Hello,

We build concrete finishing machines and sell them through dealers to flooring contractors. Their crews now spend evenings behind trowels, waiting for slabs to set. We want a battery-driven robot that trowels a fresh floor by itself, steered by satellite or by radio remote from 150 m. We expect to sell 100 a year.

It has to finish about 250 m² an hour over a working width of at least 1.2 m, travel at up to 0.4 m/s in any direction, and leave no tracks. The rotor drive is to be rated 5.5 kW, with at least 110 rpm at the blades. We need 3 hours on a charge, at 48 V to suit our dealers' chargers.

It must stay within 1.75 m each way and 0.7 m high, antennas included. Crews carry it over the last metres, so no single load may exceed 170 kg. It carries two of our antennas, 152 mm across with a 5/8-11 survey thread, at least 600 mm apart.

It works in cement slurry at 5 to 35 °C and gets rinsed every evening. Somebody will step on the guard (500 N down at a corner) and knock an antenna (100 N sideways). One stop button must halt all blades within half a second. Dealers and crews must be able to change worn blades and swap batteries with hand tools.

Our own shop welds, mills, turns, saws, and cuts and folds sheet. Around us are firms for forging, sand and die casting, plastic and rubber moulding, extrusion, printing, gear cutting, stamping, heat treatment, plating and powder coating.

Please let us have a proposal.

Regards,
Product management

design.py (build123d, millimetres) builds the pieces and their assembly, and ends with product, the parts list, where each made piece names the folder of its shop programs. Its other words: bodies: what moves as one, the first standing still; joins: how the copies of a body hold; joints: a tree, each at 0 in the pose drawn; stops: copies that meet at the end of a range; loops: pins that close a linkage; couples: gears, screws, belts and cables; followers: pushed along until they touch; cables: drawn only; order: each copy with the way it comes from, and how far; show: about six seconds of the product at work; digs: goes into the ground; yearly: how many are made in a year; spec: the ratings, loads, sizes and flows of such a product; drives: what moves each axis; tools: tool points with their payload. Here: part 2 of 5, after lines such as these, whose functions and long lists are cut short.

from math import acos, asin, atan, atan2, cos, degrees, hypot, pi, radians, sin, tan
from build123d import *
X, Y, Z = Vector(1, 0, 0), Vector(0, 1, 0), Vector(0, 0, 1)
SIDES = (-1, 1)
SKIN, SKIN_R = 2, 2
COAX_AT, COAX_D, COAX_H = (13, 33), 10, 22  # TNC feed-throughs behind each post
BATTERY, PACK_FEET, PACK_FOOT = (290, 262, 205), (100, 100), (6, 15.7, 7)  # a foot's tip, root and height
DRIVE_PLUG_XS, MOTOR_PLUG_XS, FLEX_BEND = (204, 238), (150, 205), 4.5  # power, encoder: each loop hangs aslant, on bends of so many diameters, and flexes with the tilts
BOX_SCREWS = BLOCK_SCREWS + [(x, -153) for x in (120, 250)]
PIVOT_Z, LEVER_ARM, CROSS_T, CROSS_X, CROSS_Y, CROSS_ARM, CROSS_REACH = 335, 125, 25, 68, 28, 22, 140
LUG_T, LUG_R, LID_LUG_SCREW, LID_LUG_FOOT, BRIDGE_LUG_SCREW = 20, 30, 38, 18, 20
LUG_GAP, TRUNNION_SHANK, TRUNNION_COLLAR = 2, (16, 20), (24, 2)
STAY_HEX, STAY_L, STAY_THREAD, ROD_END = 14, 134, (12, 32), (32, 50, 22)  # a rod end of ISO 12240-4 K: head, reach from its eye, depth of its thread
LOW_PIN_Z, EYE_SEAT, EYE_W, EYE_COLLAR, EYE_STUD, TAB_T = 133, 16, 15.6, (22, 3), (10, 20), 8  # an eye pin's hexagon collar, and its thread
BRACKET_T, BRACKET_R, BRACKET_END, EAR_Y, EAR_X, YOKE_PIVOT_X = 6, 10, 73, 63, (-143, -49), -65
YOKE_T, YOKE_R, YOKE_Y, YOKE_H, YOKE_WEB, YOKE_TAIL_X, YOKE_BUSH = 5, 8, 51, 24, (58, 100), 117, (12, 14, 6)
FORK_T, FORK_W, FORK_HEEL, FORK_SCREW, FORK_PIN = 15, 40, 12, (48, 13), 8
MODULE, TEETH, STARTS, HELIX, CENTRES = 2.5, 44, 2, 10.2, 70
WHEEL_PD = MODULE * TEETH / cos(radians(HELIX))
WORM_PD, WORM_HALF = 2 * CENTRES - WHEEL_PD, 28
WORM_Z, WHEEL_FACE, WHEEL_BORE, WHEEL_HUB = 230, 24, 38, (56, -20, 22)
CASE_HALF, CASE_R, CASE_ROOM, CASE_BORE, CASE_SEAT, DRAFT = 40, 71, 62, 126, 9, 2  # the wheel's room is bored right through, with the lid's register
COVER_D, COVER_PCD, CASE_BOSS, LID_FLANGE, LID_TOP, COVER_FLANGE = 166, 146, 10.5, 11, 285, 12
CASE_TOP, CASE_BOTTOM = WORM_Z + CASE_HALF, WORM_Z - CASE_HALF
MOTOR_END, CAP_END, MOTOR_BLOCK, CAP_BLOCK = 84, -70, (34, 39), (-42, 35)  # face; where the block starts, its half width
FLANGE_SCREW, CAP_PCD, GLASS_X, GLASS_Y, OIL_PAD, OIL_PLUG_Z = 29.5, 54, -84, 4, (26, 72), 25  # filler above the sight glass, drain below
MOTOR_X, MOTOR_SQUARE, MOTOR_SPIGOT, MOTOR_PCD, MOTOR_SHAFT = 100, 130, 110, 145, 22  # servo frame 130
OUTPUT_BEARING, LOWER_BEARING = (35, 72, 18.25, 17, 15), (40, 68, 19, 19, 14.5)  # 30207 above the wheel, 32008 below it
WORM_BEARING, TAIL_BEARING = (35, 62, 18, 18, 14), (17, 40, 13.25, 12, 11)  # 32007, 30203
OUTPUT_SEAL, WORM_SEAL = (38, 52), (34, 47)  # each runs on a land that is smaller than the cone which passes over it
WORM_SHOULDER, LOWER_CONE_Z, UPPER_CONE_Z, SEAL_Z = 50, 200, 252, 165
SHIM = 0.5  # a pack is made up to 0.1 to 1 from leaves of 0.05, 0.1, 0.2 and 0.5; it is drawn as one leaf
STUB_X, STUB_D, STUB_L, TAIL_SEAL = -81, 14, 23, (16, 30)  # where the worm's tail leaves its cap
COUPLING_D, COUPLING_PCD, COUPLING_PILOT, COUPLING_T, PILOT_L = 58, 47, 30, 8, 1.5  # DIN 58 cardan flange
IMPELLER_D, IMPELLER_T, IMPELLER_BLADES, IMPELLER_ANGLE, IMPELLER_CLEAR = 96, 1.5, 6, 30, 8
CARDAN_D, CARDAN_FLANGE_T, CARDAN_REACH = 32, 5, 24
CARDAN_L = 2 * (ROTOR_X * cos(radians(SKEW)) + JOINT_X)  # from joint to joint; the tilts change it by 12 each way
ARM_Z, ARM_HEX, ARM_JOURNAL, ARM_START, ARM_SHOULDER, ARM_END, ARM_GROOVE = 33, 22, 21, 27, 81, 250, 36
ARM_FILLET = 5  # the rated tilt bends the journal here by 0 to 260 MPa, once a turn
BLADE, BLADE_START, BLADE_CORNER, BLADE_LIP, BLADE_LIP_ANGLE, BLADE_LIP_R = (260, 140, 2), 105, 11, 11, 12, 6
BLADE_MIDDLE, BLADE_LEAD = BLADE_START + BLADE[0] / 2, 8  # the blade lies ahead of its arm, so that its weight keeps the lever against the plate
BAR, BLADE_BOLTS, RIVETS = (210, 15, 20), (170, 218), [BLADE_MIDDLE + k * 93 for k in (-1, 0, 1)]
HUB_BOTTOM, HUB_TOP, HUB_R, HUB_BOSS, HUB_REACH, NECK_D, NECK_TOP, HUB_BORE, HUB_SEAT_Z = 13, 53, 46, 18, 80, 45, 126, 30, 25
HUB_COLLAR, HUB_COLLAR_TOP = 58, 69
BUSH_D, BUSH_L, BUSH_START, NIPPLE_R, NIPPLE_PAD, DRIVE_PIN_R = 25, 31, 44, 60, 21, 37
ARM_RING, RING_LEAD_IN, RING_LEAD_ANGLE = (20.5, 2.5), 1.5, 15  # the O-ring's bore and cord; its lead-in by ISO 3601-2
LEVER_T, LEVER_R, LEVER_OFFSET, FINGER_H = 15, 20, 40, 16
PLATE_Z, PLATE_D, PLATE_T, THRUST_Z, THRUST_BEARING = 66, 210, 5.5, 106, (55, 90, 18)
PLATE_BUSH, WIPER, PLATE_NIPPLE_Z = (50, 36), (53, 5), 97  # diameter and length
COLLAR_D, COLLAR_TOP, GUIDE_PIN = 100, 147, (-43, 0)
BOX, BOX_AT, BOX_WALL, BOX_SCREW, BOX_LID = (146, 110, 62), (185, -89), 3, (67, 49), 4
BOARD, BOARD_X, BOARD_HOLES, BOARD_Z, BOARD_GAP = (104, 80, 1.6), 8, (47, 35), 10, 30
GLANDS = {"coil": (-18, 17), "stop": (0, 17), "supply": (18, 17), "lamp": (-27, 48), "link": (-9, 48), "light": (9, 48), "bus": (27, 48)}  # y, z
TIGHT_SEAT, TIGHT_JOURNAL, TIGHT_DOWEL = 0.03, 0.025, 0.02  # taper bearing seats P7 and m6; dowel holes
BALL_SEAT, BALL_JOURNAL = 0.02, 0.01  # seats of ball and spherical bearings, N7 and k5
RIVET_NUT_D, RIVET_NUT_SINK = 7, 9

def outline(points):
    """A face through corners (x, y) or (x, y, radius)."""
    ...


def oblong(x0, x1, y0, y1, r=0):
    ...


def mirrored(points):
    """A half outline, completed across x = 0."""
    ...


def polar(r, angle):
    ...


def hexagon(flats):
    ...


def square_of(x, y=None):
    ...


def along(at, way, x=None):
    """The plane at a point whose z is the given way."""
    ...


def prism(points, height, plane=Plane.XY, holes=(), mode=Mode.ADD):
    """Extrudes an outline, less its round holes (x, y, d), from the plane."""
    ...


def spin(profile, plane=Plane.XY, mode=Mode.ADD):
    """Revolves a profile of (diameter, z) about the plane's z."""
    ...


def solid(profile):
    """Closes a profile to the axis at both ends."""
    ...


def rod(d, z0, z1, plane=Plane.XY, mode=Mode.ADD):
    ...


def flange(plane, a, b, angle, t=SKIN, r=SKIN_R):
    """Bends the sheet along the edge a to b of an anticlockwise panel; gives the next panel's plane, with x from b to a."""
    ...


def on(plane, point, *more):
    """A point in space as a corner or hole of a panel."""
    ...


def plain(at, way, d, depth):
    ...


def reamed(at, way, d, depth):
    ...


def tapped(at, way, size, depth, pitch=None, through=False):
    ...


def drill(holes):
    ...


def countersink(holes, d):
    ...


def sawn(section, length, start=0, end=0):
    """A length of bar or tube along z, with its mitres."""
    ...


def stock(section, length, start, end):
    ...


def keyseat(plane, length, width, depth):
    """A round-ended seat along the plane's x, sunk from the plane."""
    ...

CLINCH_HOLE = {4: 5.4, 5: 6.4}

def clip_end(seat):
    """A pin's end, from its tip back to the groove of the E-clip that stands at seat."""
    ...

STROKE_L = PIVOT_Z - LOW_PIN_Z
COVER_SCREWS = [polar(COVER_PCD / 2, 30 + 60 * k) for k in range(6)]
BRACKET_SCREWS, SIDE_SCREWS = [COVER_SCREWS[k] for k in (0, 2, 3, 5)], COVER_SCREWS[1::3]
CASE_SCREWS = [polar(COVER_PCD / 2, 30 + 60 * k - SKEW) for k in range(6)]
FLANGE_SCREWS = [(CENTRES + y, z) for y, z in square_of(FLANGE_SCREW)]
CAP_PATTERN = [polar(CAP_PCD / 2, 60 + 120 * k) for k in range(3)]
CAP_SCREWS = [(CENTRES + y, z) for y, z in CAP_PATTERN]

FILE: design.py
WORM_AXIS = along((0, CENTRES, 0), X)
TUNNEL = [(37, -90), (37, -52), (43, -49), (43, 38), (57, 38), (57, 104)]  # cored, with its prints
WINDOW, WINDOW_AXIS = (36, -42, 41), along((0, CENTRES - 12, 0), X)  # where the wheel reaches into the worm's tunnel
CASE_REGISTER = [(CASE_BORE + 1.6, 0), (CASE_BORE, 0.8), (CASE_BORE, CASE_SEAT)]
CUP_SEAT, LOWER_SEAT, TAIL_SEAT, WORM_SEAT = (bearing[1] - TIGHT_SEAT for bearing in (OUTPUT_BEARING, LOWER_BEARING, TAIL_BEARING, WORM_BEARING))
CASE_SEATS = [(CAP_END, TAIL_SEAT, 21), (MOTOR_END, WORM_SEAT, 33)]  # face, diameter, depth
FIN_XS, BARREL_D, FIN_D = range(-32, 33, 13), 54, 76
CASE_TOP_HOLES = [tapped((*p, CASE_HALF), -Z, 6, 11) for p in CASE_SCREWS]
CASE_BOTTOM_HOLES = [tapped((*p, -CASE_HALF), Z, 6, 14 if screw in BRACKET_SCREWS else 10) for p, screw in zip(CASE_SCREWS, COVER_SCREWS)]
CASE_MOTOR_HOLES = [tapped((MOTOR_END, *p), -X, 6, 11) for p in FLANGE_SCREWS]
CASE_CAP_HOLES = [tapped((CAP_END, *p), X, 6, 14) for p in CAP_SCREWS]
CASE_GLASS_HOLES = [tapped((GLASS_X, GLASS_Y, 0), X, 16, 27, 1.5, through=True)]
CASE_PLUG_HOLES = [tapped((GLASS_X, GLASS_Y, s * OIL_PLUG_Z), X, 10, 26, 1, through=True) for s in SIDES]


def drafted(points, half, r):
    """A block about the parting plane that tapers both ways, with its far edges rounded."""
    for way in (Z, -Z):
        block = Solid.extrude_taper(outline(points) if way == Z else -outline(points), way * half, DRAFT)
        add(block.fillet(r, block.faces().sort_by(Axis((0, 0, 0), way))[-1].edges()) if r else block)


def cone(d, half, at=(0, 0)):
    end = d - 2 * half * tan(radians(DRAFT))
    spin([(0, -half), (end, -half), (d, 0), (end, half), (0, half)], Plane((*at, 0)))


def gear_case_body(stock=0):
    """The casting, with that much stock on the faces that are machined; the pattern's wax fillets are left off"""
    with BuildPart() as part:
        cone(2 * CASE_R, CASE_HALF)
        for p in CASE_SCREWS:
            cone(2 * CASE_BOSS, CASE_HALF, p)
        for face, (start, half) in ((MOTOR_END + 4, MOTOR_BLOCK), (CAP_END - 4, CAP_BLOCK)):
            drafted(oblong(min(face, start), max(face, start), CENTRES - half, CENTRES + half, 5), half - 1, 3)
        drafted(oblong(CASE_ROOM - 6, MOTOR_END - 2, 15, CENTRES - 25, 5), CASE_HALF - 3, 3)  # joins the nearest boss to the motor block
        fins = [p for x in FIN_XS[:-1] for p in ((BARREL_D, x - 3, 1.5), (FIN_D, x - 2, 1.5), (FIN_D, x + 2, 1.5), (BARREL_D, x + 3, 1.5))]
        spin([(0, -46), (BARREL_D, -46), *fins, (BARREL_D, 38), (0, 38)], WORM_AXIS)
        drafted(oblong(GLASS_X - 3.5, -CASE_ROOM, GLASS_Y - OIL_PAD[0] / 2, GLASS_Y + OIL_PAD[0] / 2, 5), OIL_PAD[1] / 2, 3)
        if stock:
            for way in (Z, -Z):
                for d, p in [(2 * CASE_R, (0, 0)), *[(2 * CASE_BOSS, p) for p in CASE_SCREWS]]:
                    end = d - 2 * CASE_HALF * tan(radians(DRAFT))
                    spin([(0, 0), (end, 0), (end - 2 * stock * tan(radians(DRAFT)), stock), (0, stock)], along(Vector(*p, 0) + way * CASE_HALF, way))
    return part.part


def make_gear_case():
    with BuildPart() as part:
        add(gear_case_body())
        rod(2 * CASE_ROOM, -CASE_HALF, CASE_HALF, mode=Mode.SUBTRACT)
        spin(solid(TUNNEL), WORM_AXIS, Mode.SUBTRACT)
        rod(*WINDOW, WINDOW_AXIS, Mode.SUBTRACT)
        for way in (Z, -Z):
            spin(solid(CASE_REGISTER), along(way * CASE_HALF, -way), Mode.SUBTRACT)
        for face, d, depth in CASE_SEATS:
            inward = along((face, CENTRES, 0), (-face, 0, 0))
            prism(oblong(-42, 42, -42, 42), 6, inward.offset(-6), mode=Mode.SUBTRACT)
            spin([(0, 0), (d + 1.6, 0), (d, 0.8), (d, depth), (0, depth)], inward, Mode.SUBTRACT)
        prism(oblong(-20, 20, -CASE_HALF, CASE_HALF), 6, along((GLASS_X, GLASS_Y, 0), -X), mode=Mode.SUBTRACT)
        drill(CASE_TOP_HOLES + CASE_BOTTOM_HOLES + CASE_MOTOR_HOLES + CASE_CAP_HOLES + CASE_GLASS_HOLES + CASE_PLUG_HOLES)
    return part.part


RING_CORD, RING_GROOVE, RING_LAND = 2.5, (2, 3.3), 1.7  # O-ring cord; groove depth and width; land before it


def spigot(d, length, shim=0):
    """From a flange, which stands off the case's face at z = 0 by its shim, to the spigot's end, with an O-ring groove."""
    d, root, (deep, wide) = d - 0.04, d - 2 * RING_GROOVE[0], RING_GROOVE
    return [(d, -shim), (d, RING_LAND), (root, RING_LAND), (root, RING_LAND + wide), (d, RING_LAND + wide), (d, length - 0.6), (d - 1.2, length)]


LID_H, LID_CUP = LID_TOP - CASE_TOP, CASE_TOP - UPPER_CONE_Z - OUTPUT_BEARING[2]
LID_LUG_Y = CROSS_Y + LUG_GAP + LUG_T / 2
LID_BACK = [(130, -LID_H), (132, 1 - LID_H), (132, -LID_FLANGE), (COVER_D - 2, -LID_FLANGE), (COVER_D, 1 - LID_FLANGE), (COVER_D, -SHIM)]
LID_FACE = [*spigot(CASE_BORE, 8, SHIM), (86, 8), (84, 15)]
LID_BORE = [(73.2, 15), (CUP_SEAT, 14.4), (CUP_SEAT, LID_CUP), (62, LID_CUP), (62, -4)]
LID_HOLES = [plain((*p, -LID_FLANGE), Z, 6.6, LID_FLANGE + 1) for p in COVER_SCREWS] + [tapped((*p, -LID_H), Z, 8, 14) for p in square_of(LID_LUG_SCREW, LID_LUG_Y)] + [
    tapped((FORK_SCREW[0], s * FORK_SCREW[1], -LID_H), Z, 8, 15.5) for s in SIDES] + [tapped((0, 0, -LID_H), Z, 10, 13, 1, through=True)]


def make_gear_lid():
    """z runs into the case from its face, as on the other covers."""
    with BuildPart() as part:
        spin(solid(LID_BACK + LID_FACE + LID_BORE))
        drill(LID_HOLES)
    return part.part


COVER_CUP, COVER_NOSE = LOWER_CONE_Z - LOWER_BEARING[2] - CASE_BOTTOM, SEAL_Z - CASE_BOTTOM
COVER_BACK = [(64, COVER_NOSE), (66, COVER_NOSE + 1), (72, -COVER_FLANGE), (COVER_D - 2, -COVER_FLANGE), (COVER_D, 1 - COVER_FLANGE), (COVER_D, -SHIM)]
COVER_FACE = spigot(CASE_BORE, 8, SHIM)
COVER_BORE = [(LOWER_SEAT + 1.2, 8), (LOWER_SEAT, 7.4), (LOWER_SEAT, COVER_CUP), (61, COVER_CUP), (61, COVER_CUP - 3), (42, COVER_CUP - 3)]
COVER_SEAL_SEAT = [(OUTPUT_SEAL[1] + 1.2, COVER_NOSE), (OUTPUT_SEAL[1], COVER_NOSE + 0.6), (OUTPUT_SEAL[1], COVER_NOSE + 7), (42, COVER_NOSE + 7)]
COVER_HOLES = [plain((*p, -COVER_FLANGE), Z, 6.6, COVER_FLANGE + 1) for p in COVER_SCREWS] + [reamed((*GUIDE_PIN, -COVER_FLANGE), Z, 8 - TIGHT_DOWEL, 11)]


def make_gear_cover():
    with BuildPart() as part:
        spin(COVER_BACK + COVER_FACE + COVER_BORE + COVER_SEAL_SEAT[::-1])
        drill(COVER_HOLES)
    return part.part


def make_output_shim():
    with BuildPart() as part:
        spin(oblong(CASE_BORE + 0.5, COVER_D, 0, SHIM))
        for p in COVER_SCREWS:
            rod(6.6, 0, SHIM, Plane((*p, 0)), Mode.SUBTRACT)
    return part.part


CAP_T, CAP_SPIGOT = 8, -CAP_END - WORM_SHOULDER - TAIL_BEARING[2]
CAP_BACK, CAP_FACE, CAP_RECESS = [(68, -CAP_T), (70, 1 - CAP_T), (70, 0)], spigot(TAIL_SEAT, CAP_SPIGOT), [(31, CAP_SPIGOT), (31, CAP_SPIGOT - 3), (22, CAP_SPIGOT - 3)]
CAP_SEAL_SEAT = [(TAIL_SEAL[1] + 1.2, -CAP_T), (TAIL_SEAL[1], 0.6 - CAP_T), (TAIL_SEAL[1], 7 - CAP_T), (22, 7 - CAP_T)]
WORM_CAP_HOLES = [plain((*p, -CAP_T), Z, 6.6, CAP_T + 1) for p in CAP_PATTERN]


def make_worm_cap():
    with BuildPart() as part:
        spin(CAP_BACK + CAP_FACE + CAP_RECESS + CAP_SEAL_SEAT[::-1])
        drill(WORM_CAP_HOLES)
    return part.part


FLANGE_T, FLANGE_SPIGOT, FLANGE_RECESS, FLANGE_SEAT, FLANGE_SEAL = MOTOR_X - MOTOR_END, MOTOR_END - WORM_SHOULDER - WORM_BEARING[2] - SHIM, 6, 3, (WORM_SEAL[1], 8)
MOTOR_SCREWS = [polar(MOTOR_PCD / 2, 45 + 90 * k) for k in range(4)]
FLANGE_OUTLINE = oblong(-MOTOR_SQUARE / 2, MOTOR_SQUARE / 2, -MOTOR_SQUARE / 2, MOTOR_SQUARE / 2, 10)
FLANGE_FACE, FLANGE_COUNTERBORE = spigot(WORM_SEAT, FLANGE_SPIGOT), 11
FLANGE_BORE = [(MOTOR_SPIGOT + 1, -FLANGE_T), (MOTOR_SPIGOT, 0.5 - FLANGE_T), (MOTOR_SPIGOT, FLANGE_RECESS - FLANGE_T), (FLANGE_SEAL[0] + 1.2, FLANGE_RECESS - FLANGE_T),
               (FLANGE_SEAL[0], FLANGE_RECESS - FLANGE_T + 0.6), FLANGE_SEAL, (40, FLANGE_SEAL[1])]
FLANGE_RELIEF = [(53, FLANGE_SPIGOT), (53, FLANGE_SPIGOT - 3), (40, FLANGE_SPIGOT - 3)]
FLANGE_HOLES = [plain((*p, -FLANGE_SEAT), Z, 6.6, FLANGE_SEAT + 1) for p in square_of(FLANGE_SCREW)] + [tapped((*p, -FLANGE_T), Z, 8, FLANGE_T + 3, through=True) for p in MOTOR_SCREWS]


def make_motor_flange():
    with BuildPart() as part:
        prism(FLANGE_OUTLINE, FLANGE_T, Plane.XY.offset(-FLANGE_T))
        spin(solid(FLANGE_FACE))
        spin(solid(FLANGE_BORE + FLANGE_RELIEF[::-1]), mode=Mode.SUBTRACT)
        for p in square_of(FLANGE_SCREW):
            rod(FLANGE_COUNTERBORE, -FLANGE_T, -FLANGE_SEAT, Plane((*p, 0)), Mode.SUBTRACT)
        drill(FLANGE_HOLES)
    return part.part


SHAFT_BOTTOM, WHEEL_SEAT_Z, SHAFT_TOP = HUB_SEAT_Z + 1, WORM_Z + WHEEL_HUB[1], UPPER_CONE_Z + 17
HUB_FIT, WHEEL_FIT, CONE_FIT, TAIL_FIT, SHAFT_COLLAR = HUB_BORE - 0.02, WHEEL_BORE - 0.02, OUTPUT_BEARING[0] + TIGHT_JOURNAL, TAIL_BEARING[0] + TIGHT_JOURNAL, 47
LOWER_FIT, SEAL_LAND, LAND_TOP = LOWER_BEARING[0] + TIGHT_JOURNAL, OUTPUT_SEAL[0], LOWER_CONE_Z - LOWER_BEARING[3] - 4
SHAFT_FILLET = 2  # at the hub's shoulder, where the rated tilt bends the turning shaft by 113 MPa
SHAFT_LOWER = [(HUB_BORE - 2, SHAFT_BOTTOM), (HUB_FIT, SHAFT_BOTTOM + 1), (HUB_FIT, NECK_TOP, SHAFT_FILLET), (SEAL_LAND - 1, NECK_TOP), (SEAL_LAND, NECK_TOP + 1.5),
               (SEAL_LAND, LAND_TOP), (LOWER_FIT, LAND_TOP + 3.5), (LOWER_FIT, LOWER_CONE_Z), (SHAFT_COLLAR, LOWER_CONE_Z)]
SHAFT_UPPER = [(33, SHAFT_TOP), (CONE_FIT, SHAFT_TOP - 1), (CONE_FIT, UPPER_CONE_Z - 0.5), (WHEEL_BORE - 2, UPPER_CONE_Z - 0.5), (WHEEL_FIT, UPPER_CONE_Z - 1.5), (WHEEL_FIT, WHEEL_SEAT_Z), (SHAFT_COLLAR, WHEEL_SEAT_Z)]
SHAFT_HOLES = [tapped((0, 0, SHAFT_BOTTOM), Z, 10, 24)]
KEY_ANGLE, KEYWAY = 45, 3.3
HUB_KEY, WHEEL_KEY = (HUB_BORE, 50.5, 45, 8, 7, 4), (WHEEL_BORE, WORM_Z + 1, 32, 10, 8, 5)  # DIN 6885: shaft, height of its middle, length, width, height, depth in the shaft


def key_plane(key):
    return along((key[0] / 2, 0, key[1]), X, Z)


def make_output_shaft():
    with BuildPart() as part:
        spin(solid(SHAFT_LOWER + SHAFT_UPPER[::-1]))
        for key in (HUB_KEY, WHEEL_KEY):
            keyseat(key_plane(key), key[2], key[3], key[5])
        drill(SHAFT_HOLES)
    return part.part


WORM_END, WORM_NECK, WORM_COLLAR, WORM_BORE_END, WORM_KEY = 90, 21.5, (42, 42), 52, (6, 13.8, 58)  # key: width, reach, where its way ends
WORM_TAIL, STUB_END, STUB_KEY = -WORM_SHOULDER - TAIL_BEARING[2], STUB_X - STUB_L + 0.5, (STUB_D, STUB_X - STUB_L / 2, 16, 5, 5, 3)


def make_worm():
    """Bought with its wheel as a matched set: two starts, right hand, case hardened and thread-ground."""
    # The thread and the wheel's teeth are drawn as their pitch surfaces
    stub = [(STUB_D - 1, STUB_END), (STUB_D - 0.01, STUB_END + 0.5), (STUB_D - 0.01, STUB_X), (TAIL_SEAL[0] - 0.6, STUB_X), (TAIL_SEAL[0], STUB_X + 1), (TAIL_SEAL[0], WORM_TAIL)]
    tail = [(TAIL_FIT, WORM_TAIL + 0.8), (TAIL_FIT, -WORM_SHOULDER), (WORM_NECK, -WORM_SHOULDER)]
    threaded = [(WORM_NECK, -WORM_HALF), (WORM_PD, -WORM_HALF), (WORM_PD, WORM_HALF), (WORM_NECK, WORM_HALF), (WORM_NECK, WORM_COLLAR[1])]
    seat_end, land = WORM_SHOULDER + WORM_BEARING[3] + 0.5, WORM_SEAL[0]
    head = [WORM_COLLAR, (WORM_COLLAR[0], WORM_SHOULDER), (CONE_FIT, WORM_SHOULDER), (CONE_FIT, seat_end), (land, seat_end + 2), (land, WORM_END - 1.5), (land - 1, WORM_END)]
    with BuildPart() as part:
        spin(solid([*stub, *tail, *threaded, *head, (MOTOR_SHAFT + 1, WORM_END), (MOTOR_SHAFT, WORM_END - 0.5), (MOTOR_SHAFT, WORM_BORE_END)]))
        prism(oblong(0, WORM_KEY[1], -WORM_KEY[0] / 2, WORM_KEY[0] / 2), WORM_END - WORM_KEY[2], Plane.XY.offset(WORM_KEY[2]), mode=Mode.SUBTRACT)
        keyseat(key_plane(STUB_KEY), STUB_KEY[2], STUB_KEY[3], STUB_KEY[5])
        rod(5, STUB_END, STUB_END + 13, mode=Mode.SUBTRACT)
    return part.part


def make_worm_wheel():
    """A throated bronze rim, which wraps the worm and touches it along lines, on an iron hub."""
    (hub, low, high), face, rim, web, outside = WHEEL_HUB, WHEEL_FACE / 2, WHEEL_PD - 20, 5, WHEEL_PD + 3 * MODULE
    side = lambda s, end: [(WHEEL_BORE, end - s * 0.6), (WHEEL_BORE + 1.2, end), (hub, end), (hub, s * web, 3), (rim, s * web, 3), (rim, s * face), (outside, s * face)]
    with BuildPart() as part:
        spin(side(-1, low) + side(1, high)[::-1])
        Torus(CENTRES, WORM_PD / 2 + 0.1, mode=Mode.SUBTRACT)
        prism(oblong(0, WHEEL_BORE / 2 + KEYWAY, -WHEEL_KEY[3] / 2, WHEEL_KEY[3] / 2), 60, Plane.XY.offset(-30), mode=Mode.SUBTRACT)
    return part.part


# ---------------------------------------------------------------- timing shaft

COUPLING_FACE, COUPLING_SCREWS = STUB_L + COUPLING_T, [polar(COUPLING_PCD / 2, 45 + 90 * k) for k in range(4)]
PILOT_END, STUB_KEYWAY = COUPLING_FACE + IMPELLER_T + PILOT_L, 2.3
FAN_HUB_BACK = [(27, 0), (28, 0.5), (28, STUB_L), (COUPLING_D - 1, STUB_L), (COUPLING_D, STUB_L + 0.5)]
FAN_HUB_FRONT = [(COUPLING_PILOT - 1, PILOT_END), (COUPLING_PILOT - 0.03, PILOT_END - 0.5), (COUPLING_PILOT - 0.03, COUPLING_FACE), (COUPLING_D - 1, COUPLING_FACE), (COUPLING_D, COUPLING_FACE - 0.5)]
FAN_HUB_BORE = [(20, PILOT_END), (20, STUB_L), (STUB_D, STUB_L), (STUB_D, 0.4), (STUB_D + 0.8, 0)]
FAN_HUB_HOLES = [tapped((*p, COUPLING_FACE), -Z, 5, COUPLING_T + 2, through=True) for p in COUPLING_SCREWS]


def make_fan_hub():
    """Keyed on the worm's tail, z = 0 at its shoulder. The shaft's flange clamps the impeller to it."""
    with BuildPart() as part:
        spin(FAN_HUB_BACK + FAN_HUB_FRONT[::-1] + FAN_HUB_BORE)
        prism(oblong(0, STUB_D / 2 + STUB_KEYWAY, -STUB_KEY[3] / 2, STUB_KEY[3] / 2), STUB_L, mode=Mode.SUBTRACT)
        drill(FAN_HUB_HOLES)
    return part.part


def make_impeller(hand):
    """Blows toward -z when it turns in the sense of its hand."""
    root = COUPLING_D / 2 + 2
    with BuildPart() as part:
        spin(oblong(COUPLING_PILOT, 2 * root + 4, 0, IMPELLER_T))
        for p in COUPLING_SCREWS:
            rod(5.5, 0, IMPELLER_T, Plane((*p, 0)), Mode.SUBTRACT)
        for k in range(IMPELLER_BLADES):
            blade = Plane(Rot(0, 0, 360 * k / IMPELLER_BLADES) * Pos(0, 0, IMPELLER_T / 2) * Rot(hand * IMPELLER_ANGLE, 0, 0))
            prism([(root, -8), (IMPELLER_D / 2 - 1.5, -13, 4), (IMPELLER_D / 2 - 1.5, 13, 4), (root, 8)], IMPELLER_T, blade.offset(-IMPELLER_T / 2))
    return part.part


JOURNAL_PIN, FORK_IN, FORK_ROOT, SPLINE, SLIP_ROOM = 8, 10, 13, 18, 20


def cardan_fork(plane):
    """Two ears on the plane's x axis, which stand on a boss below the joint."""
    rod(CARDAN_D, -CARDAN_REACH + CARDAN_FLANGE_T, -FORK_ROOT, plane)
    for s in SIDES:
        ear = Plane(plane.origin + plane.x_dir * s * FORK_IN, plane.z_dir, plane.x_dir * s)
        prism([(-FORK_ROOT - 2, -7.5), (7.5, -7.5, 7.5), (7.5, 7.5, 7.5), (-FORK_ROOT - 2, 7.5)], CARDAN_D / 2 - FORK_IN, ear, [(0, 0, JOURNAL_PIN + 0.06)])


def make_cardan_flange():
    """The shaft's pieces have their joint at the origin, and z toward the shaft's middle."""
    with BuildPart() as part:
        spin([(0, 2 - CARDAN_REACH), (COUPLING_PILOT, 2 - CARDAN_REACH), (COUPLING_PILOT, -CARDAN_REACH), (COUPLING_D, -CARDAN_REACH), (COUPLING_D, CARDAN_FLANGE_T - CARDAN_REACH), (0, CARDAN_FLANGE_T - CARDAN_REACH)])
        cardan_fork(Plane.XY)
        for p in COUPLING_SCREWS:
            rod(5.3, -CARDAN_REACH, 0, Plane((*p, 0)), Mode.SUBTRACT)
    return part.part


def make_cardan_cross():
    with BuildPart() as part:
        for way in (X, Y):
            spin(solid([(JOURNAL_PIN, -CARDAN_D / 2), (JOURNAL_PIN, 0.05 - FORK_IN), (12, 0.05 - FORK_IN), (12, FORK_IN - 0.05), (JOURNAL_PIN, FORK_IN - 0.05), (JOURNAL_PIN, CARDAN_D / 2)]), along((0, 0, 0), way))
        prism(oblong(-7, 7, -7, 7), 14, Plane.XY.offset(-7))
    return part.part


SHAFT_FORK, TUBE_END, SPLINE_END = along((0, 0, 0), -Z, Y), 260, 150


def make_cardan_tube():
    with BuildPart() as part:
        cardan_fork(SHAFT_FORK)
        rod(28, FORK_ROOT, TUBE_END)
        prism(hexagon(SPLINE + 0.06), TUBE_END, Plane.XY.offset(CARDAN_L - SPLINE_END - SLIP_ROOM), mode=Mode.SUBTRACT)
    return part.part


def make_cardan_spline():
    with BuildPart() as part:
        cardan_fork(SHAFT_FORK)
        prism(hexagon(SPLINE), SPLINE_END - FORK_ROOT, Plane.XY.offset(FORK_ROOT))
    return part.part


# ---------------------------------------------------------------- blade pitch

BRACKET_Z, CHEEK_Z = CASE_BOTTOM - COVER_FLANGE - BRACKET_T, LOW_PIN_Z + 6
BRACKET_HOLES = [reamed((YOKE_PIVOT_X, -EAR_Y, LOW_PIN_Z), Y, 12, 2 * EAR_Y + 2), plain((-LEVER_ARM, -EAR_Y, LOW_PIN_Z), Y, 10.2, BRACKET_T + 1)] + [
    plain((*p, BRACKET_Z + BRACKET_T), -Z, 6.6, BRACKET_T + 1) for p in BRACKET_SCREWS]


def make_gearbox_bracket():
    """A channel under the gearbox: its cheeks carry the actuators' forces back to all four screws."""
    plate, t, (x0, x1) = Plane.XY.offset(BRACKET_Z), BRACKET_T, EAR_X
    ear, end, top, low = EAR_Y - t - BRACKET_R, BRACKET_END - 10, BRACKET_Z - BRACKET_R, LOW_PIN_Z - 16
    with BuildPart() as part:
        prism([(x0, -ear), (end, -ear), (end, 1 - ear), (BRACKET_END, 1 - ear, 6), (BRACKET_END, ear - 1, 6), (end, ear - 1), (end, ear), (x0, ear)], t, plate, [(-108, -12, 32)])
        prism(oblong(GUIDE_PIN[0] - 9, 9 - GUIDE_PIN[0], -37, 37, 37), t, plate, mode=Mode.SUBTRACT)
        for s in SIDES:
            cheek = flange(plate, *[(x, s * ear) for x in (end, x0)][::s], -90, t, BRACKET_R)
            at = lambda x, z, *more: on(cheek, (x, s * EAR_Y, z), *more)
            prism([at(x0, top), at(x0, low, 14), at(x1, low, 20), at(-15, CHEEK_Z, 20), at(end, CHEEK_Z + 10, 6), at(end, top)], t, cheek)
        drill(BRACKET_HOLES)
    return part.part


PITCH_PIN_Z = LID_TOP + FORK_T / 2
FORK_HOLES = [reamed((YOKE_TAIL_X, -FORK_W / 2, FORK_T / 2), Y, FORK_PIN, FORK_W + 2)] + [plain((FORK_SCREW[0], s * FORK_SCREW[1], FORK_T), -Z, 9, FORK_T + 1) for s in SIDES]


def make_pitch_fork():
    """Lies on the gear lid, and holds the pitch actuator over the middle of the yoke."""
    screws, tip, gap = FORK_SCREW[1] + 11, YOKE_TAIL_X + 12, EYE_SEAT / 2
    side = [(FORK_HEEL, screws, 4), (FORK_SCREW[0] + 10, screws, 10), (FORK_SCREW[0] + 22, FORK_W / 2, 10), (tip, FORK_W / 2, 2), (tip, gap, 1), (YOKE_TAIL_X - 17, gap, 4)]
    with BuildPart() as part:
        prism([(x, -y, r) for x, y, r in side] + side[::-1], FORK_T)
        drill(FORK_HOLES)
    return part.part


YOKE_OUT, YOKE_WEB_PLANE = YOKE_Y + YOKE_T, Plane.XY.offset(-YOKE_H / 2 - 2 * YOKE_T - YOKE_R)
YOKE_HOLES = [reamed((x, -YOKE_OUT, 0), Y, d, 2 * YOKE_OUT + 2) for x, d in ((YOKE_PIVOT_X, YOKE_BUSH[1]), (YOKE_TAIL_X, 12))]


def make_yoke():
    """The actuator pushes on the middle of a pin through both tails, so that both collar pins bear alike."""
    t, half, (x0, x1) = YOKE_T, YOKE_H / 2, YOKE_WEB
    web, y = YOKE_WEB_PLANE, YOKE_Y - YOKE_R
    with BuildPart() as part:
        prism(oblong(x0, x1, -y, y), t, web)
        for s in SIDES:
            leg = flange(web, *[(x, s * y) for x in (x1, x0)][::s], 90, t, YOKE_R)
            at = lambda x, z, *more: on(leg, (x, s * YOKE_Y, z), *more)
            tail = [at(x1, -half, 2), at(YOKE_TAIL_X + half, -half, half), at(YOKE_TAIL_X + half, half, half)]
            prism([at(x0, -half - t), at(x1, -half - t), *tail, at(0, half + 4, 60), at(YOKE_PIVOT_X - half - 1, half + 1, 11), at(YOKE_PIVOT_X - half - 1, -half - 1, 11), at(0, -half - 3, 60), at(x0, -half, 2)], t, leg)
            prism([at(x, z, 5.2) for x, z, _ in oblong(-7.5, 7.5, -5.2, 5.2)], t, leg, mode=Mode.SUBTRACT)
        drill(YOKE_HOLES)
    return part.part


PIVOT_CLIP, TAIL_CLIP = EAR_Y + 0.6, YOKE_OUT + 0.6

def clipped_pin(seat):
    with BuildPart() as part:
        spin(solid(clip_end(seat) + [(d, -z) for d, z in clip_end(seat)[::-1]]))
    return part.part


def make_yoke_pin():
    return clipped_pin(PIVOT_CLIP)


def make_tail_pin():
    return clipped_pin(TAIL_CLIP)


THRUST_FIT, THRUST_SEAT, THRUST_TOP = THRUST_BEARING[0] + BALL_JOURNAL, THRUST_BEARING[1] - BALL_SEAT, THRUST_Z + THRUST_BEARING[2]
COLLAR_OUTSIDE = [(COLLAR_D - 1, THRUST_Z - 1), (COLLAR_D, THRUST_Z - 0.5), (COLLAR_D, COLLAR_TOP - 1), (COLLAR_D - 2, COLLAR_TOP)]
COLLAR_BORE = [(91.2, THRUST_Z - 1), (THRUST_SEAT, THRUST_Z - 0.4), (THRUST_SEAT, THRUST_TOP), (80, THRUST_TOP), (80, THRUST_TOP + 2), (50, THRUST_TOP + 2), (50, COLLAR_TOP)]
COLLAR_HOLES = [reamed((0, s * COLLAR_D / 2, LOW_PIN_Z), Y * -s, 10 - TIGHT_DOWEL, 18) for s in SIDES] + [plain((*GUIDE_PIN, COLLAR_TOP), -Z, 8.2, 19.5)]


def make_thrust_collar():
    with BuildPart() as part:
        spin(COLLAR_OUTSIDE + COLLAR_BORE[::-1])
        drill(COLLAR_HOLES)
    return part.part


PLATE_NECK, PLATE_WEB = 63, 8
PLATE_RECESS, WIPER_Z = HUB_COLLAR + 2, HUB_COLLAR_TOP + 12  # the plate comes down over the hub's collar
PLATE_BOSS = [(PLATE_NECK, WIPER_Z + 9), (88, WIPER_Z), (94, PLATE_Z + PLATE_WEB)]
PLATE_RIM = [(PLATE_D - 1.2, PLATE_Z), (PLATE_D, PLATE_Z + 0.6), (PLATE_D, PLATE_Z + PLATE_T - 1)]
PLATE_TOP = [(54, THRUST_TOP), (THRUST_FIT, THRUST_TOP - 1), (THRUST_FIT, THRUST_Z), (PLATE_NECK, THRUST_Z), *PLATE_BOSS, (PLATE_D - 2, PLATE_Z + PLATE_T)]
BUSH_Z = WIPER_Z + WIPER[1]
PLATE_BORE = [(PLATE_RECESS + 1, PLATE_Z), (PLATE_RECESS, PLATE_Z + 0.5), (PLATE_RECESS, WIPER_Z), (WIPER[0] + 1, WIPER_Z), (WIPER[0], WIPER_Z + 0.5), (WIPER[0], BUSH_Z),
              (PLATE_BUSH[0], BUSH_Z), (PLATE_BUSH[0], BUSH_Z + PLATE_BUSH[1]), (NECK_D + 1, BUSH_Z + PLATE_BUSH[1]), (NECK_D + 1, THRUST_TOP)]
DRIVE_PIN = polar(DRIVE_PIN_R, KEY_ANGLE + 180)
PLATE_NIPPLE = along((*polar(PLATE_NECK / 2, KEY_ANGLE), PLATE_NIPPLE_Z), (*polar(1, KEY_ANGLE), 0))
PLATE_HOLES = [plain((*DRIVE_PIN, PLATE_Z), Z, 8.2, PLATE_BOSS[0][1] - PLATE_Z), tapped(PLATE_NIPPLE.origin, -PLATE_NIPPLE.z_dir, 6, 9, through=True)]


def make_pressure_plate():
    with BuildPart() as part:
        spin(PLATE_RIM + PLATE_TOP[::-1] + PLATE_BORE[::-1])
        drill(PLATE_HOLES)
    return part.part


def bush_profiles(bore, outside, length):
    """Outside and bore of a bronze bush that is pressed in with z = 0 first."""
    return [(outside - 1, 0), (outside + 0.04, 1), (outside + 0.04, length)], [(bore + 1, length), (bore, length - 0.5), (bore, 0)]


def greased_bush(profiles, holes):
    with BuildPart() as part:
        spin(profiles[0] + profiles[1])
        drill(holes)
    return part.part


PLATE_BUSH_PROFILES = bush_profiles(NECK_D + 0.04, *PLATE_BUSH)  # the press closes the bore to NECK_D
PLATE_BUSH_HOLES = [plain((PLATE_BUSH[0] / 2, 0, BUSH_Z + PLATE_BUSH[1] - PLATE_NIPPLE_Z), -X, 4, 6)]


def make_plate_bush():
    return greased_bush(PLATE_BUSH_PROFILES, PLATE_BUSH_HOLES)


# ---------------------------------------------------------------- rotor

ARMS = [Vector(*polar(1, 90 * k), 0) for k in range(4)]
HUB_NECK = [(HUB_COLLAR, HUB_TOP), (HUB_COLLAR, HUB_COLLAR_TOP - 0.5), (HUB_COLLAR - 1, HUB_COLLAR_TOP), (NECK_D - 0.06, HUB_COLLAR_TOP), (NECK_D - 0.06, NECK_TOP - 1), (NECK_D - 2, NECK_TOP)]
HUB_KEYWAY = oblong(0, HUB_BORE / 2 + KEYWAY, -HUB_KEY[3] / 2, HUB_KEY[3] / 2, 0.25)  # DIN 6885, with its corner radius
HUB_MOUTH, RING_MOUTH = SHAFT_FILLET + 0.1, BUSH_D + 2 * RING_LEAD_IN * tan(radians(RING_LEAD_ANGLE))
HUB_INSIDE = [(HUB_BORE + 2 * HUB_MOUTH, NECK_TOP), (HUB_BORE, NECK_TOP - HUB_MOUTH), (HUB_BORE, HUB_SEAT_Z), (42, HUB_SEAT_Z), (42, HUB_BOTTOM)]
HUB_HOLES = [reamed((*DRIVE_PIN, HUB_TOP), -Z, 8 - TIGHT_DOWEL, 16)] + [hole for way in ARMS for hole in (
    tapped(way * ARM_GROOVE + Z * HUB_BOTTOM, Z, 8, 14, through=True), tapped(way * NIPPLE_R + Z.cross(way) * NIPPLE_PAD + Z * ARM_Z, way.cross(Z), 6, 12, through=True),
    reamed(way * HUB_REACH + Z * ARM_Z, -way, BUSH_D, HUB_REACH - BUSH_START + 0.5), reamed(way * HUB_REACH + Z * ARM_Z, -way, ARM_JOURNAL, HUB_REACH - ARM_START + 1.5))]


def hub_body(stock=0):
    """The casting, parted at the arms' height, with that much stock where it is turned or faced; the pattern's wax fillets are left off"""
    low, high, lean = HUB_BOTTOM - stock, HUB_TOP + stock, 2 * tan(radians(DRAFT))
    end = [(2 * HUB_BOSS, HUB_REACH + stock - 0.8, 1.5), (0, HUB_REACH + stock)] if stock else [(2 * HUB_BOSS, HUB_REACH), (0, HUB_REACH)]
    with BuildPart() as part:
        spin([(0, low), (2 * HUB_R - lean * (ARM_Z - low), low), (2 * HUB_R, ARM_Z), (2 * HUB_R - lean * (high - ARM_Z), high), (0, high)], Plane.XY.rotated((0, 0, 45)))
        for way in ARMS:
            spin([(0, 30), (2 * HUB_BOSS, 30), *end], along(Z * ARM_Z, way))
            spin([(0, 10), (16, 10), (14, NIPPLE_PAD - 0.2), (0, NIPPLE_PAD)], along(way * NIPPLE_R + Z * ARM_Z, Z.cross(way)))
    return part.part


def make_spider_hub():
    with BuildPart() as part:
        add(hub_body())
        spin(solid(HUB_NECK))
        spin(solid(HUB_INSIDE), mode=Mode.SUBTRACT)
        prism(HUB_KEYWAY, NECK_TOP, Plane.XY.rotated((0, 0, KEY_ANGLE)), mode=Mode.SUBTRACT)
        drill(HUB_HOLES)
        for way in ARMS:
            spin(solid([(RING_MOUTH, 0), (BUSH_D, RING_LEAD_IN)]), along(way * HUB_REACH + Z * ARM_Z, -way), Mode.SUBTRACT)
    return part.part


HUB_WASHER = (40, 10.5, 8)


def make_hub_washer():
    with BuildPart() as part:
        rod(HUB_WASHER[0], 0, HUB_WASHER[2])
        rod(HUB_WASHER[1], 0, HUB_WASHER[2], mode=Mode.SUBTRACT)
    return part.part


BUSH_PROFILES = bush_profiles(ARM_JOURNAL, BUSH_D, BUSH_L)
BUSH_HOLES = [plain((BUSH_D / 2, 0, NIPPLE_R - BUSH_START), -X, 4, 6)]


def make_arm_bush():
    return greased_bush(BUSH_PROFILES, BUSH_HOLES)


JOURNAL_D, GROOVE_D, GROOVE_W, GROOVE_R, ARM_CORNERS = ARM_JOURNAL - 0.1, 15, 8.4, 1, 26
ARM_PROFILE = [(JOURNAL_D - 2, ARM_START), (JOURNAL_D, ARM_START + 1), (JOURNAL_D, ARM_GROOVE - GROOVE_W / 2), *[(GROOVE_D, ARM_GROOVE + s * GROOVE_W / 2, GROOVE_R) for s in SIDES],
               (JOURNAL_D, ARM_GROOVE + GROOVE_W / 2), (JOURNAL_D, ARM_SHOULDER, ARM_FILLET), (ARM_CORNERS, ARM_SHOULDER + (ARM_CORNERS - JOURNAL_D) / 2)]
ARM_HOLES = [plain((0, ARM_HEX / 2, r), -Y, 8.5, ARM_HEX + 1) for r in BLADE_BOLTS]


def make_trowel_arm():
    """Arm, lever, bar and bush have z outward from the shaft and y upward."""
    with BuildPart() as part:
        prism(hexagon(ARM_HEX), ARM_END - ARM_START, Plane.XY.offset(ARM_START))
        spin(solid([*ARM_PROFILE, (ARM_CORNERS, ARM_END)]), mode=Mode.INTERSECT)
        drill(ARM_HOLES)
    return part.part


LEVER_HEX = ARM_HEX + 0.1
LEVER_HOLES = [tapped((LEVER_OFFSET, FINGER_H / 2, 0), -Y, 8, FINGER_H + 3, through=True), tapped((0, LEVER_R, 0), -Y, 6, 11, through=True)]


def make_lift_lever():
    r, h, tip = LEVER_R, FINGER_H / 2, LEVER_OFFSET + 10
    with BuildPart() as part:
        prism([(-r, -r, 15), (12, -r, 10), (24, -h, 5), (tip, -h, 3), (tip, h, 3), (24, h, 5), (12, r, 10), (-r, r, 15)], LEVER_T, Plane.XY.offset(-LEVER_T / 2))
        prism(hexagon(LEVER_HEX), LEVER_T, Plane.XY.offset(-LEVER_T / 2), mode=Mode.SUBTRACT)
        drill(LEVER_HOLES)
    return part.part


BACKING_BAR = sawn(dict(type="rect", w=BAR[1], h=BAR[2]), BAR[0])
RIVET_D, RIVET_SINK = 6, 8.8
BAR_HOLES = [tapped((0, BAR[2] / 2, r - BLADE_MIDDLE), -Y, 8, BAR[2] + 3, through=True) for r in BLADE_BOLTS]
BAR_RIVET_HOLES = [plain((0, BAR[2] / 2, r - BLADE_MIDDLE), -Y, RIVET_D + 0.1, BAR[2] + 1) for r in RIVETS]
BLADE_HOLES = [plain((r - BLADE_MIDDLE, -BLADE_LEAD, 0), Z, RIVET_D + 0.1, BLADE[2] + 1) for r in RIVETS]


def make_backing_bar():
    with BuildPart() as part:
        stock(**BACKING_BAR)
        drill(BAR_HOLES + BAR_RIVET_HOLES)
        countersink(BAR_RIVET_HOLES, RIVET_SINK)
    return part.part


def make_blade():
    length, width, t = BLADE
    x0, x1, y = -length / 2, length / 2, width / 2 - BLADE_LIP - 1
    with BuildPart() as part:
        prism(oblong(x0, x1, -y, y), t)
        for s in SIDES:
            lip = flange(Plane.XY, *[(x, s * y) for x in (x1, x0)][::s], BLADE_LIP_ANGLE, t, BLADE_LIP_R)
            prism([(0, 0), (length, 0), (length, BLADE_LIP, BLADE_CORNER), (0, BLADE_LIP, BLADE_CORNER)], t, lip)
        drill(BLADE_HOLES)
        countersink(BLADE_HOLES, RIVET_SINK)
    return part.part


# ---------------------------------------------------------------- control box

BOARD_SCREWS = [(BOARD_X + x, y) for x, y in square_of(*BOARD_HOLES)]
BOX_EARS = [(x - BOX_AT[0], y - BOX_AT[1]) for x, y in BOX_SCREWS]


def box_rim(grow=0):
    return oblong(-BOX[0] / 2 - grow, BOX[0] / 2 + grow, -BOX[1] / 2 - grow, BOX[1] / 2 + grow, 6 + grow)


def make_control_box():
    with BuildPart() as part:
        prism(box_rim(), BOX[2])
        for x, y in BOX_EARS:
            prism(oblong(x - 7, x + 7, min(y - 6, y * 0.7), max(y + 6, y * 0.7), 3), 4, holes=[(x, y, 4.5)])
        prism(box_rim(-BOX_WALL), BOX[2], Plane.XY.offset(BOX_WALL), mode=Mode.SUBTRACT)
        for p in square_of(*BOX_SCREW):
            rod(10, 0, BOX[2], Plane((*p, 0)))
            rod(4, BOX[2] - 9, BOX[2], Plane((*p, 0)), Mode.SUBTRACT)
        for p in BOARD_SCREWS:
            rod(8, 0, BOARD_Z, Plane((*p, 0)))
            rod(4, BOX_WALL, BOARD_Z, Plane((*p, 0)), Mode.SUBTRACT)
        for y, z in GLANDS.values():
            rod(12.3, 0, BOX_WALL, along((-BOX[0] / 2, y, z), X), Mode.SUBTRACT)
    return part.part


def make_box_gasket():
    x, y = BOX_SCREW
    inner = [(x - 6, -y - 2, 1), (x - 6, 6 - y, 4), (x + 2, 6 - y, 1), (x + 2, y - 6, 1), (x - 6, y - 6, 4), (x - 6, y + 2, 1)]
    with BuildPart() as part:
        prism(box_rim(), 1, holes=[(*p, 3.4) for p in square_of(x, y)])
        prism(mirrored(inner), 1, mode=Mode.SUBTRACT)
    return part.part


def make_box_lid():
    with BuildPart() as part:
        prism(box_rim(), BOX_LID, holes=[(*p, 3.4) for p in square_of(*BOX_SCREW)])
        chamfer(part.faces().sort_by(Axis.Z)[-1].outer_wire().edges(), 1)
    return part.part


def bare_board():
    with BuildPart() as part:
        prism(oblong(-BOARD[0] / 2, BOARD[0] / 2, -BOARD[1] / 2, BOARD[1] / 2), BOARD[2], holes=[(*p, 3.2) for p in square_of(*BOARD_HOLES)])
    return part.part


def make_stop_board():
    return bare_board()


def make_control_board():
    return bare_board()


# ---------------------------------------------------------------- standard parts

CAP_HEADS = {3: (5.5, 3, 2.5), 4: (7, 4, 3), 5: (8.5, 5, 4), 6: (10, 6, 5), 8: (13, 8, 6)}  # diameter, height, key
BUTTON_HEADS = {4: (7.6, 2.2, 2.5), 5: (9.5, 2.75, 3), 6: (10.5, 3.3, 4), 8: (14, 4.4, 5)}
HEXAGONS = {4: (7, 2.8, 3.2), 5: (8, 3.5, 4.7), 6: (10, 4, 5.2), 8: (13, 5.3, 6.8), 10: (16, 6.4, 8.4), 12: (18, 7.5, 10.8)}  # flats, head, nut


def shank(d, length):
    return [(0, -length), (d - 1.2, -length), (d, 0.6 - length), (d, 0)]


def socket(key, top, depth):
    prism(hexagon(key), depth, Plane.XY.offset(top - depth), mode=Mode.SUBTRACT)


def make_cap_screw(d, length):
    head, high, key = CAP_HEADS[d]
    with BuildPart() as part:
        spin([*shank(d, length), (head, 0), (head, 0.9 * high), (0.9 * head, high), (0, high)])
        socket(key, high, 0.55 * high)
    return part.part


def make_button_screw(d, length):
    head, high, key = BUTTON_HEADS[d]
    with BuildPart() as part:
        spin([*shank(d, length), (head, 0), (head, 0.15 * high), (0.85 * head, 0.55 * high), (0.5 * head, high), (0, high)])
        socket(key, high, 0.6 * high)
    return part.part


def make_hex_bolt(d, length):
    with BuildPart() as part:
        spin([*shank(d, length), (0, 0)])
        prism(hexagon(HEXAGONS[d][0]), HEXAGONS[d][1])
    return part.part


def make_set_screw(d, length):
    with BuildPart() as part:
        spin([*shank(d, length), (0, 0)])
        socket(d / 2, 0, 3)
    return part.part


def make_nut(d, high=None, nylon=0):
    with BuildPart() as part:
        prism(hexagon(HEXAGONS[d][0]), high or HEXAGONS[d][2])
        if nylon:
            rod(HEXAGONS[d][0] - 1, 0, HEXAGONS[d][2] + nylon)
        rod(d, 0, 20, mode=Mode.SUBTRACT)
    return part.part


def make_flange_nut():
    with BuildPart() as part:
        spin([(0, 0), (21.8, 0), (21.8, 1.5), (15, 3.5), (0, 3.5)])
        prism(hexagon(15), 10)
        rod(10, 0, 10, mode=Mode.SUBTRACT)
    return part.part


def make_ring(bore, outside, width):
    with BuildPart() as part:
        spin(oblong(bore, outside, 0, width))
    return part.part


def make_wing_nut():
    with BuildPart() as part:
        spin([(0, 0), (12, 0), (9.6, 7.8), (0, 7.8)])
        prism(mirrored([(4, 7), (10, 15.6), (15, 13.8), (5, 2.8)]), 2.4, Plane.XZ.offset(-1.2))
        rod(6, 0, 16, mode=Mode.SUBTRACT)
    return part.part


def make_threaded_rod(d, length):
    with BuildPart() as part:
        spin([*shank(d, length), (0, 0)])
    return part.part


def make_dowel(d, length):
    with BuildPart() as part:
        spin([(0, 0), (d - 1.6, 0), (d, 0.8), (d, length - 0.8), (d - 1.6, length), (0, length)])
    return part.part


def make_e_clip(bore, outside, thick):
    with BuildPart() as part:
        spin(oblong(bore, outside, 0, thick))
        prism(oblong(0, outside, -0.42 * bore, 0.42 * bore), thick, mode=Mode.SUBTRACT)
    return part.part


FORK_CLIP = (7, 14, 0.9)  # DIN 6799 size 7


def make_clevis_pin():
    """z = 0 lies under the head."""
    d, (groove, _, thick), seat = FORK_PIN - 0.04, FORK_CLIP, -FORK_W - 0.3
    with BuildPart() as part:
        spin(solid([(d - 1, seat - 4), (d, seat - 3.5), (d, seat - thick - 0.05), (groove, seat - thick - 0.05), (groove, seat), (d, seat), (d, 0), (13, 0), (13, 2), (11, 3)]))
    return part.part


def make_wiper():
    (outside, high), lip = WIPER, NECK_D - 0.5
    with BuildPart() as part:
        spin([(lip, 0), (outside, 0), (outside, high), (NECK_D + 2, high), (NECK_D + 2, 2.5)])
    return part.part


def make_clinch_nut(d, outside):
    with BuildPart() as part:
        spin([(d, -0.9), (CLINCH_HOLE[d], -0.9), (CLINCH_HOLE[d], 0), (outside, 0), (outside, 2), (d, 2)])
    return part.part


def make_rivet_nut(wall):
    """As set: flush in its countersink, and bulged behind the wall."""
    with BuildPart() as part:
        d, sink = RIVET_NUT_D, RIVET_NUT_SINK
        spin([(5, 0), (sink, 0), (d, (d - sink) / 2), (d, -wall), (sink, -wall), (sink, -wall - 1.5), (d, -wall - 1.5), (d, -12), (5, -12)])
    return part.part


def make_insert():
    with BuildPart() as part:
        spin(oblong(3, 4, -4, 0))
    return part.part


def make_o_ring(bore, cord):
    with BuildPart() as part:
        Torus((bore + cord) / 2, cord / 2)
    return part.part


def make_gland():
    with BuildPart() as part:
        spin([(0, -8), (12, -8), (12, 5.5), (16.7, 5.5), (16.7, 16), (12, 22), (0, 22)])
        prism(hexagon(15), 3.5)
        rod(6.5, -8, 22, mode=Mode.SUBTRACT)
    return part.part


def make_taper_cone(bore, outside, width, cone_w, cup_w):
    """Inner ring with its rollers; its back face is z = 0."""
    mean = (bore + outside) / 2
    with BuildPart() as part:
        spin([(bore, 0), (mean - 2, 0), (mean + 8, width - cup_w), (mean + 2, cone_w - 1), (bore + 7, cone_w), (bore, cone_w)])
    return part.part


def make_taper_cup(bore, outside, width, cone_w, cup_w):
    mean = (bore + outside) / 2
    with BuildPart() as part:
        spin([(mean + 8.2, width - cup_w), (outside, width - cup_w), (outside, width), (mean + 2.2, width), (mean + 2.2, cone_w - 1)])
    return part.part


def make_pivot_ring(bore, outside, width):
    # The two rings of a spherical plain bearing meet on a cylinder here
    with BuildPart() as part:
        spin(oblong(bore, outside, -width / 2, width / 2))
    return part.part


def make_rod_end():
    """Hangs from its eye at the origin."""
    # The ball is drawn in one with its housing
    head, reach, depth = ROD_END
    with BuildPart() as part:
        rod(head, -6, 6, along((0, 0, 0), Y))
        eye(0, 8)
        spin(solid([(21, -reach), (21, 6.5 - reach), (17.5, 8 - reach), (17.5, -20), (10, -13)]))
        for s in SIDES:
            prism(oblong(-11, 11, s * 9.5, s * 12), 8, Plane.XY.offset(-reach), mode=Mode.SUBTRACT)
        eye_bore(0)
        rod(STAY_THREAD[0], -reach, depth - reach, mode=Mode.SUBTRACT)
    return part.part


def make_lip_seal(bore, outside):
    with BuildPart() as part:
        spin([(bore + 3, 0), (outside, 0), (outside, 7), (outside - 3, 7), (outside - 3, 2), (bore + 5, 2), (bore + 5, 6), (bore + 1, 6), (bore - 0.4, 4.5), (bore + 3, 2)])
    return part.part


def make_key(key):
    with BuildPart() as part:
        prism(oblong(-key[2] / 2, key[2] / 2, -key[3] / 2, key[3] / 2, key[3] / 2), key[4], Plane.XY.offset(-key[5]))
    return part.part


DOME_H, DOME_L, DOME_NECK = 5, 30, 5


def make_dome_bolt():
    with BuildPart() as part:
        Sphere(8, align=(Align.CENTER, Align.CENTER, Align.MAX))
        split(bisect_by=Plane.XY.offset(-DOME_H))
        spin([*shank(8, DOME_L), (0, 0)], Plane.XY.offset(-DOME_H))
        prism(oblong(-4, 4, -4, 4, 0.5), DOME_NECK, Plane.XY.offset(-DOME_H - DOME_NECK))
    return part.part


def make_grease_nipple():
    with BuildPart() as part:
        spin([*shank(6, 5), (6, 3), (4.5, 5), (4.5, 7), (6.5, 8.5), (4, 11), (0, 11)])
        prism(hexagon(7), 3)
    return part.part


def make_rivet():
    """As set: upset into the bar's countersink, with the head ground flush under the blade."""
    top, sink = BLADE[2] + BAR[2], (RIVET_SINK - RIVET_D) / 2
    with BuildPart() as part:
        spin([(0, 0), (RIVET_SINK, 0), (RIVET_D, sink), (RIVET_D, top - sink), (RIVET_SINK, top), (0, top)])
    return part.part


def make_plug(d, flats, high, dome=0):
    with BuildPart() as part:
        spin([*shank(d, 8), (flats - 2, 0), (flats - 2, high + dome, dome / 2), (0, high + dome)])
        prism(hexagon(flats), high)
    return part.part


def make_oil_plug():
    with BuildPart() as part:
        spin([*shank(10, 8), (14, 0), (14, 3), (0, 3)])
        prism(hexagon(10), 9)
    return part.part


def make_grommet(hole, bore):
    with BuildPart() as part:
        spin([(bore, -2), (hole + 5, -2), (hole + 5, 0), (hole, 0), (hole, SKIN), (hole + 5, SKIN), (hole + 5, SKIN + 2), (bore, SKIN + 2)])
    return part.part


def make_coax_socket():
    """With a plug on each end."""
    with BuildPart() as part:
        spin(solid([(COAX_D - 1, -COAX_H), (COAX_D - 1, -12), (COAX_D, -12), (COAX_D, 0), (15, 0), (15, 3), (11, 3), (11, 6), (14, 6), (14, 17), (8, COAX_H)]))
    return part.part


def make_panel_nut(d, wall=2.5):
    with BuildPart() as part:
        prism(hexagon(d + 2 * wall), 4, holes=[(0, 0, d)])
    return part.part


def make_board_spacer(high, stud):
    with BuildPart() as part:
        prism(hexagon(5.5), high)
        rod(3, -stud, 0)
        rod(3, high - 8, high, mode=Mode.SUBTRACT)
    return part.part


# ---------------------------------------------------------------- bought units: outsides only, each plug as a plain boss

MOTOR_L, MOTOR_PLATE, MOTOR_PLUG_ZS, MOTOR_PLUG_Y, PLUG_END = 135, 12, [x - MOTOR_X for x in MOTOR_PLUG_XS], 78, 56


def make_motor_case():
    h, cut = MOTOR_SQUARE / 2, 39
    with BuildPart() as part:
        prism(FLANGE_OUTLINE, MOTOR_PLATE, holes=[(*p, 9) for p in MOTOR_SCREWS])
        prism(mirrored([(h - cut, -h), (h, cut - h), (h, h - cut), (h - cut, h)]), 102)
        spin([(0, -5), (MOTOR_SPIGOT - 1.2, -5), (MOTOR_SPIGOT - 0.03, -4.4), (MOTOR_SPIGOT - 0.03, 0), (112, 0), (112, MOTOR_L, 6), (0, MOTOR_L)])
        for z, d in zip(MOTOR_PLUG_ZS, (22, 17)):
            prism(oblong(-2, 20, 50, MOTOR_PLUG_Y + d / 2, 3), 22, Plane.XY.offset(z - 11))
            rod(d, PLUG_END - CENTRES, 0, along((0, MOTOR_PLUG_Y, z), X))
        spin([(0, -5), (25.1, -5), (25.1, 14.9), (64, 14.9), (64, 70.1), (0, 70.1)], mode=Mode.SUBTRACT)
    return part.part


def make_motor_shaft():
    with BuildPart() as part:
        spin([(0, -45), (MOTOR_SHAFT - 2, -45), (MOTOR_SHAFT - 0.01, -44), (MOTOR_SHAFT - 0.01, -6), (25, -6), (25, 15), (62, 15), (62, 70), (0, 70)])
        prism(oblong(-40, -12, -2.99, 2.99, 2.99), WORM_KEY[1] - 0.3, along((0, 0, 0), X, Z))
    return part.part


def eye(z, r):
    rod(2 * r, -EYE_W / 2, EYE_W / 2, along((0, 0, z), Y))


def eye_bore(z, d=12):
    rod(d, -EYE_W, EYE_W, along((0, 0, z), Y), Mode.SUBTRACT)


TILT_PLUG, PITCH_PLUG = (0, 102, -70), (36, -44, -60)


def make_tilt_cylinder():
    """Hangs from its eye at the origin; the motor lies beside the barrel, on +y."""
    with BuildPart() as part:
        eye(0, 14)
        prism(oblong(-14, 14, -EYE_W / 2, EYE_W / 2), 22, Plane.XY.offset(-22))
        prism(oblong(-30, 30, -27, 88, 8), 30, Plane.XY.offset(-52))
        prism(oblong(-26, 26, -26, 26, 6), 90, Plane.XY.offset(-142))
        prism(oblong(-29, 29, 29, 87, 6), 90, Plane.XY.offset(-142))
        rod(14, -16, 0, along(TILT_PLUG, Y))
        rod(14.1, -142, -80, mode=Mode.SUBTRACT)
        eye_bore(0)
    return part.part


def actuator_rod(length, inner):
    with BuildPart() as part:
        rod(14, -length, -inner)
        eye(-length, 11.5)
        eye_bore(-length)
    return part.part


def make_tilt_rod():
    return actuator_rod(STROKE_L, 95)


def make_pitch_cylinder():
    """The motor lies beside the barrel, on -y."""
    with BuildPart() as part:
        eye(0, 12)
        prism(oblong(-12, 12, -EYE_W / 2, EYE_W / 2), 18, Plane.XY.offset(-18))
        prism(oblong(-21, 21, -66, 17, 12), 28, Plane.XY.offset(-46))
        rod(32, -128, -46)
        spin([(0, -46), (40, -46), (40, -118, 4), (0, -118)], Plane((0, PITCH_PLUG[1], 0)))
        rod(12, -20, 0, along(PITCH_PLUG, X))
        rod(14.1, -128, -52, mode=Mode.SUBTRACT)
        eye_bore(0, FORK_PIN)
    return part.part


def make_pitch_rod():
    return actuator_rod(PITCH_PIN_Z - LOW_PIN_Z, 56)


PACK_PLUG, PACK_POLES, PACK_CHARGE = (135, 14), (96, 118), (-135, 112)


def make_battery():
    (tip, root, high), (x, y, z) = PACK_FOOT, (BATTERY[0] / 2, BATTERY[1] / 2, BATTERY[2])
    with BuildPart() as part:
        prism(oblong(-x, x, -y, y, 10), z)
        chamfer(part.faces().sort_by(Axis.Z)[0].edges(), 3)
        for p in square_of(*PACK_FEET):
            spin([(0, -high), (tip, -high), (root, -1), (root, 0), (0, 0)], Plane((*p, 0)))
        for s in SIDES:
            prism(mirrored([(48, 0), (60, 0), (60, 34, 12)]) + [(-48, 24, 6), (48, 24, 6)], 16, along((s * 80 - 8, 0, z), X))
        prism(oblong(70, PACK_PLUG[0], PACK_POLES[0] - 11, PACK_POLES[1] + 9, 3), 26, Plane.XY.offset(z))
        prism(oblong(PACK_CHARGE[0], -100, PACK_CHARGE[1] - 12, PACK_CHARGE[1] + 12, 3), 24, Plane.XY.offset(z))
    return part.part
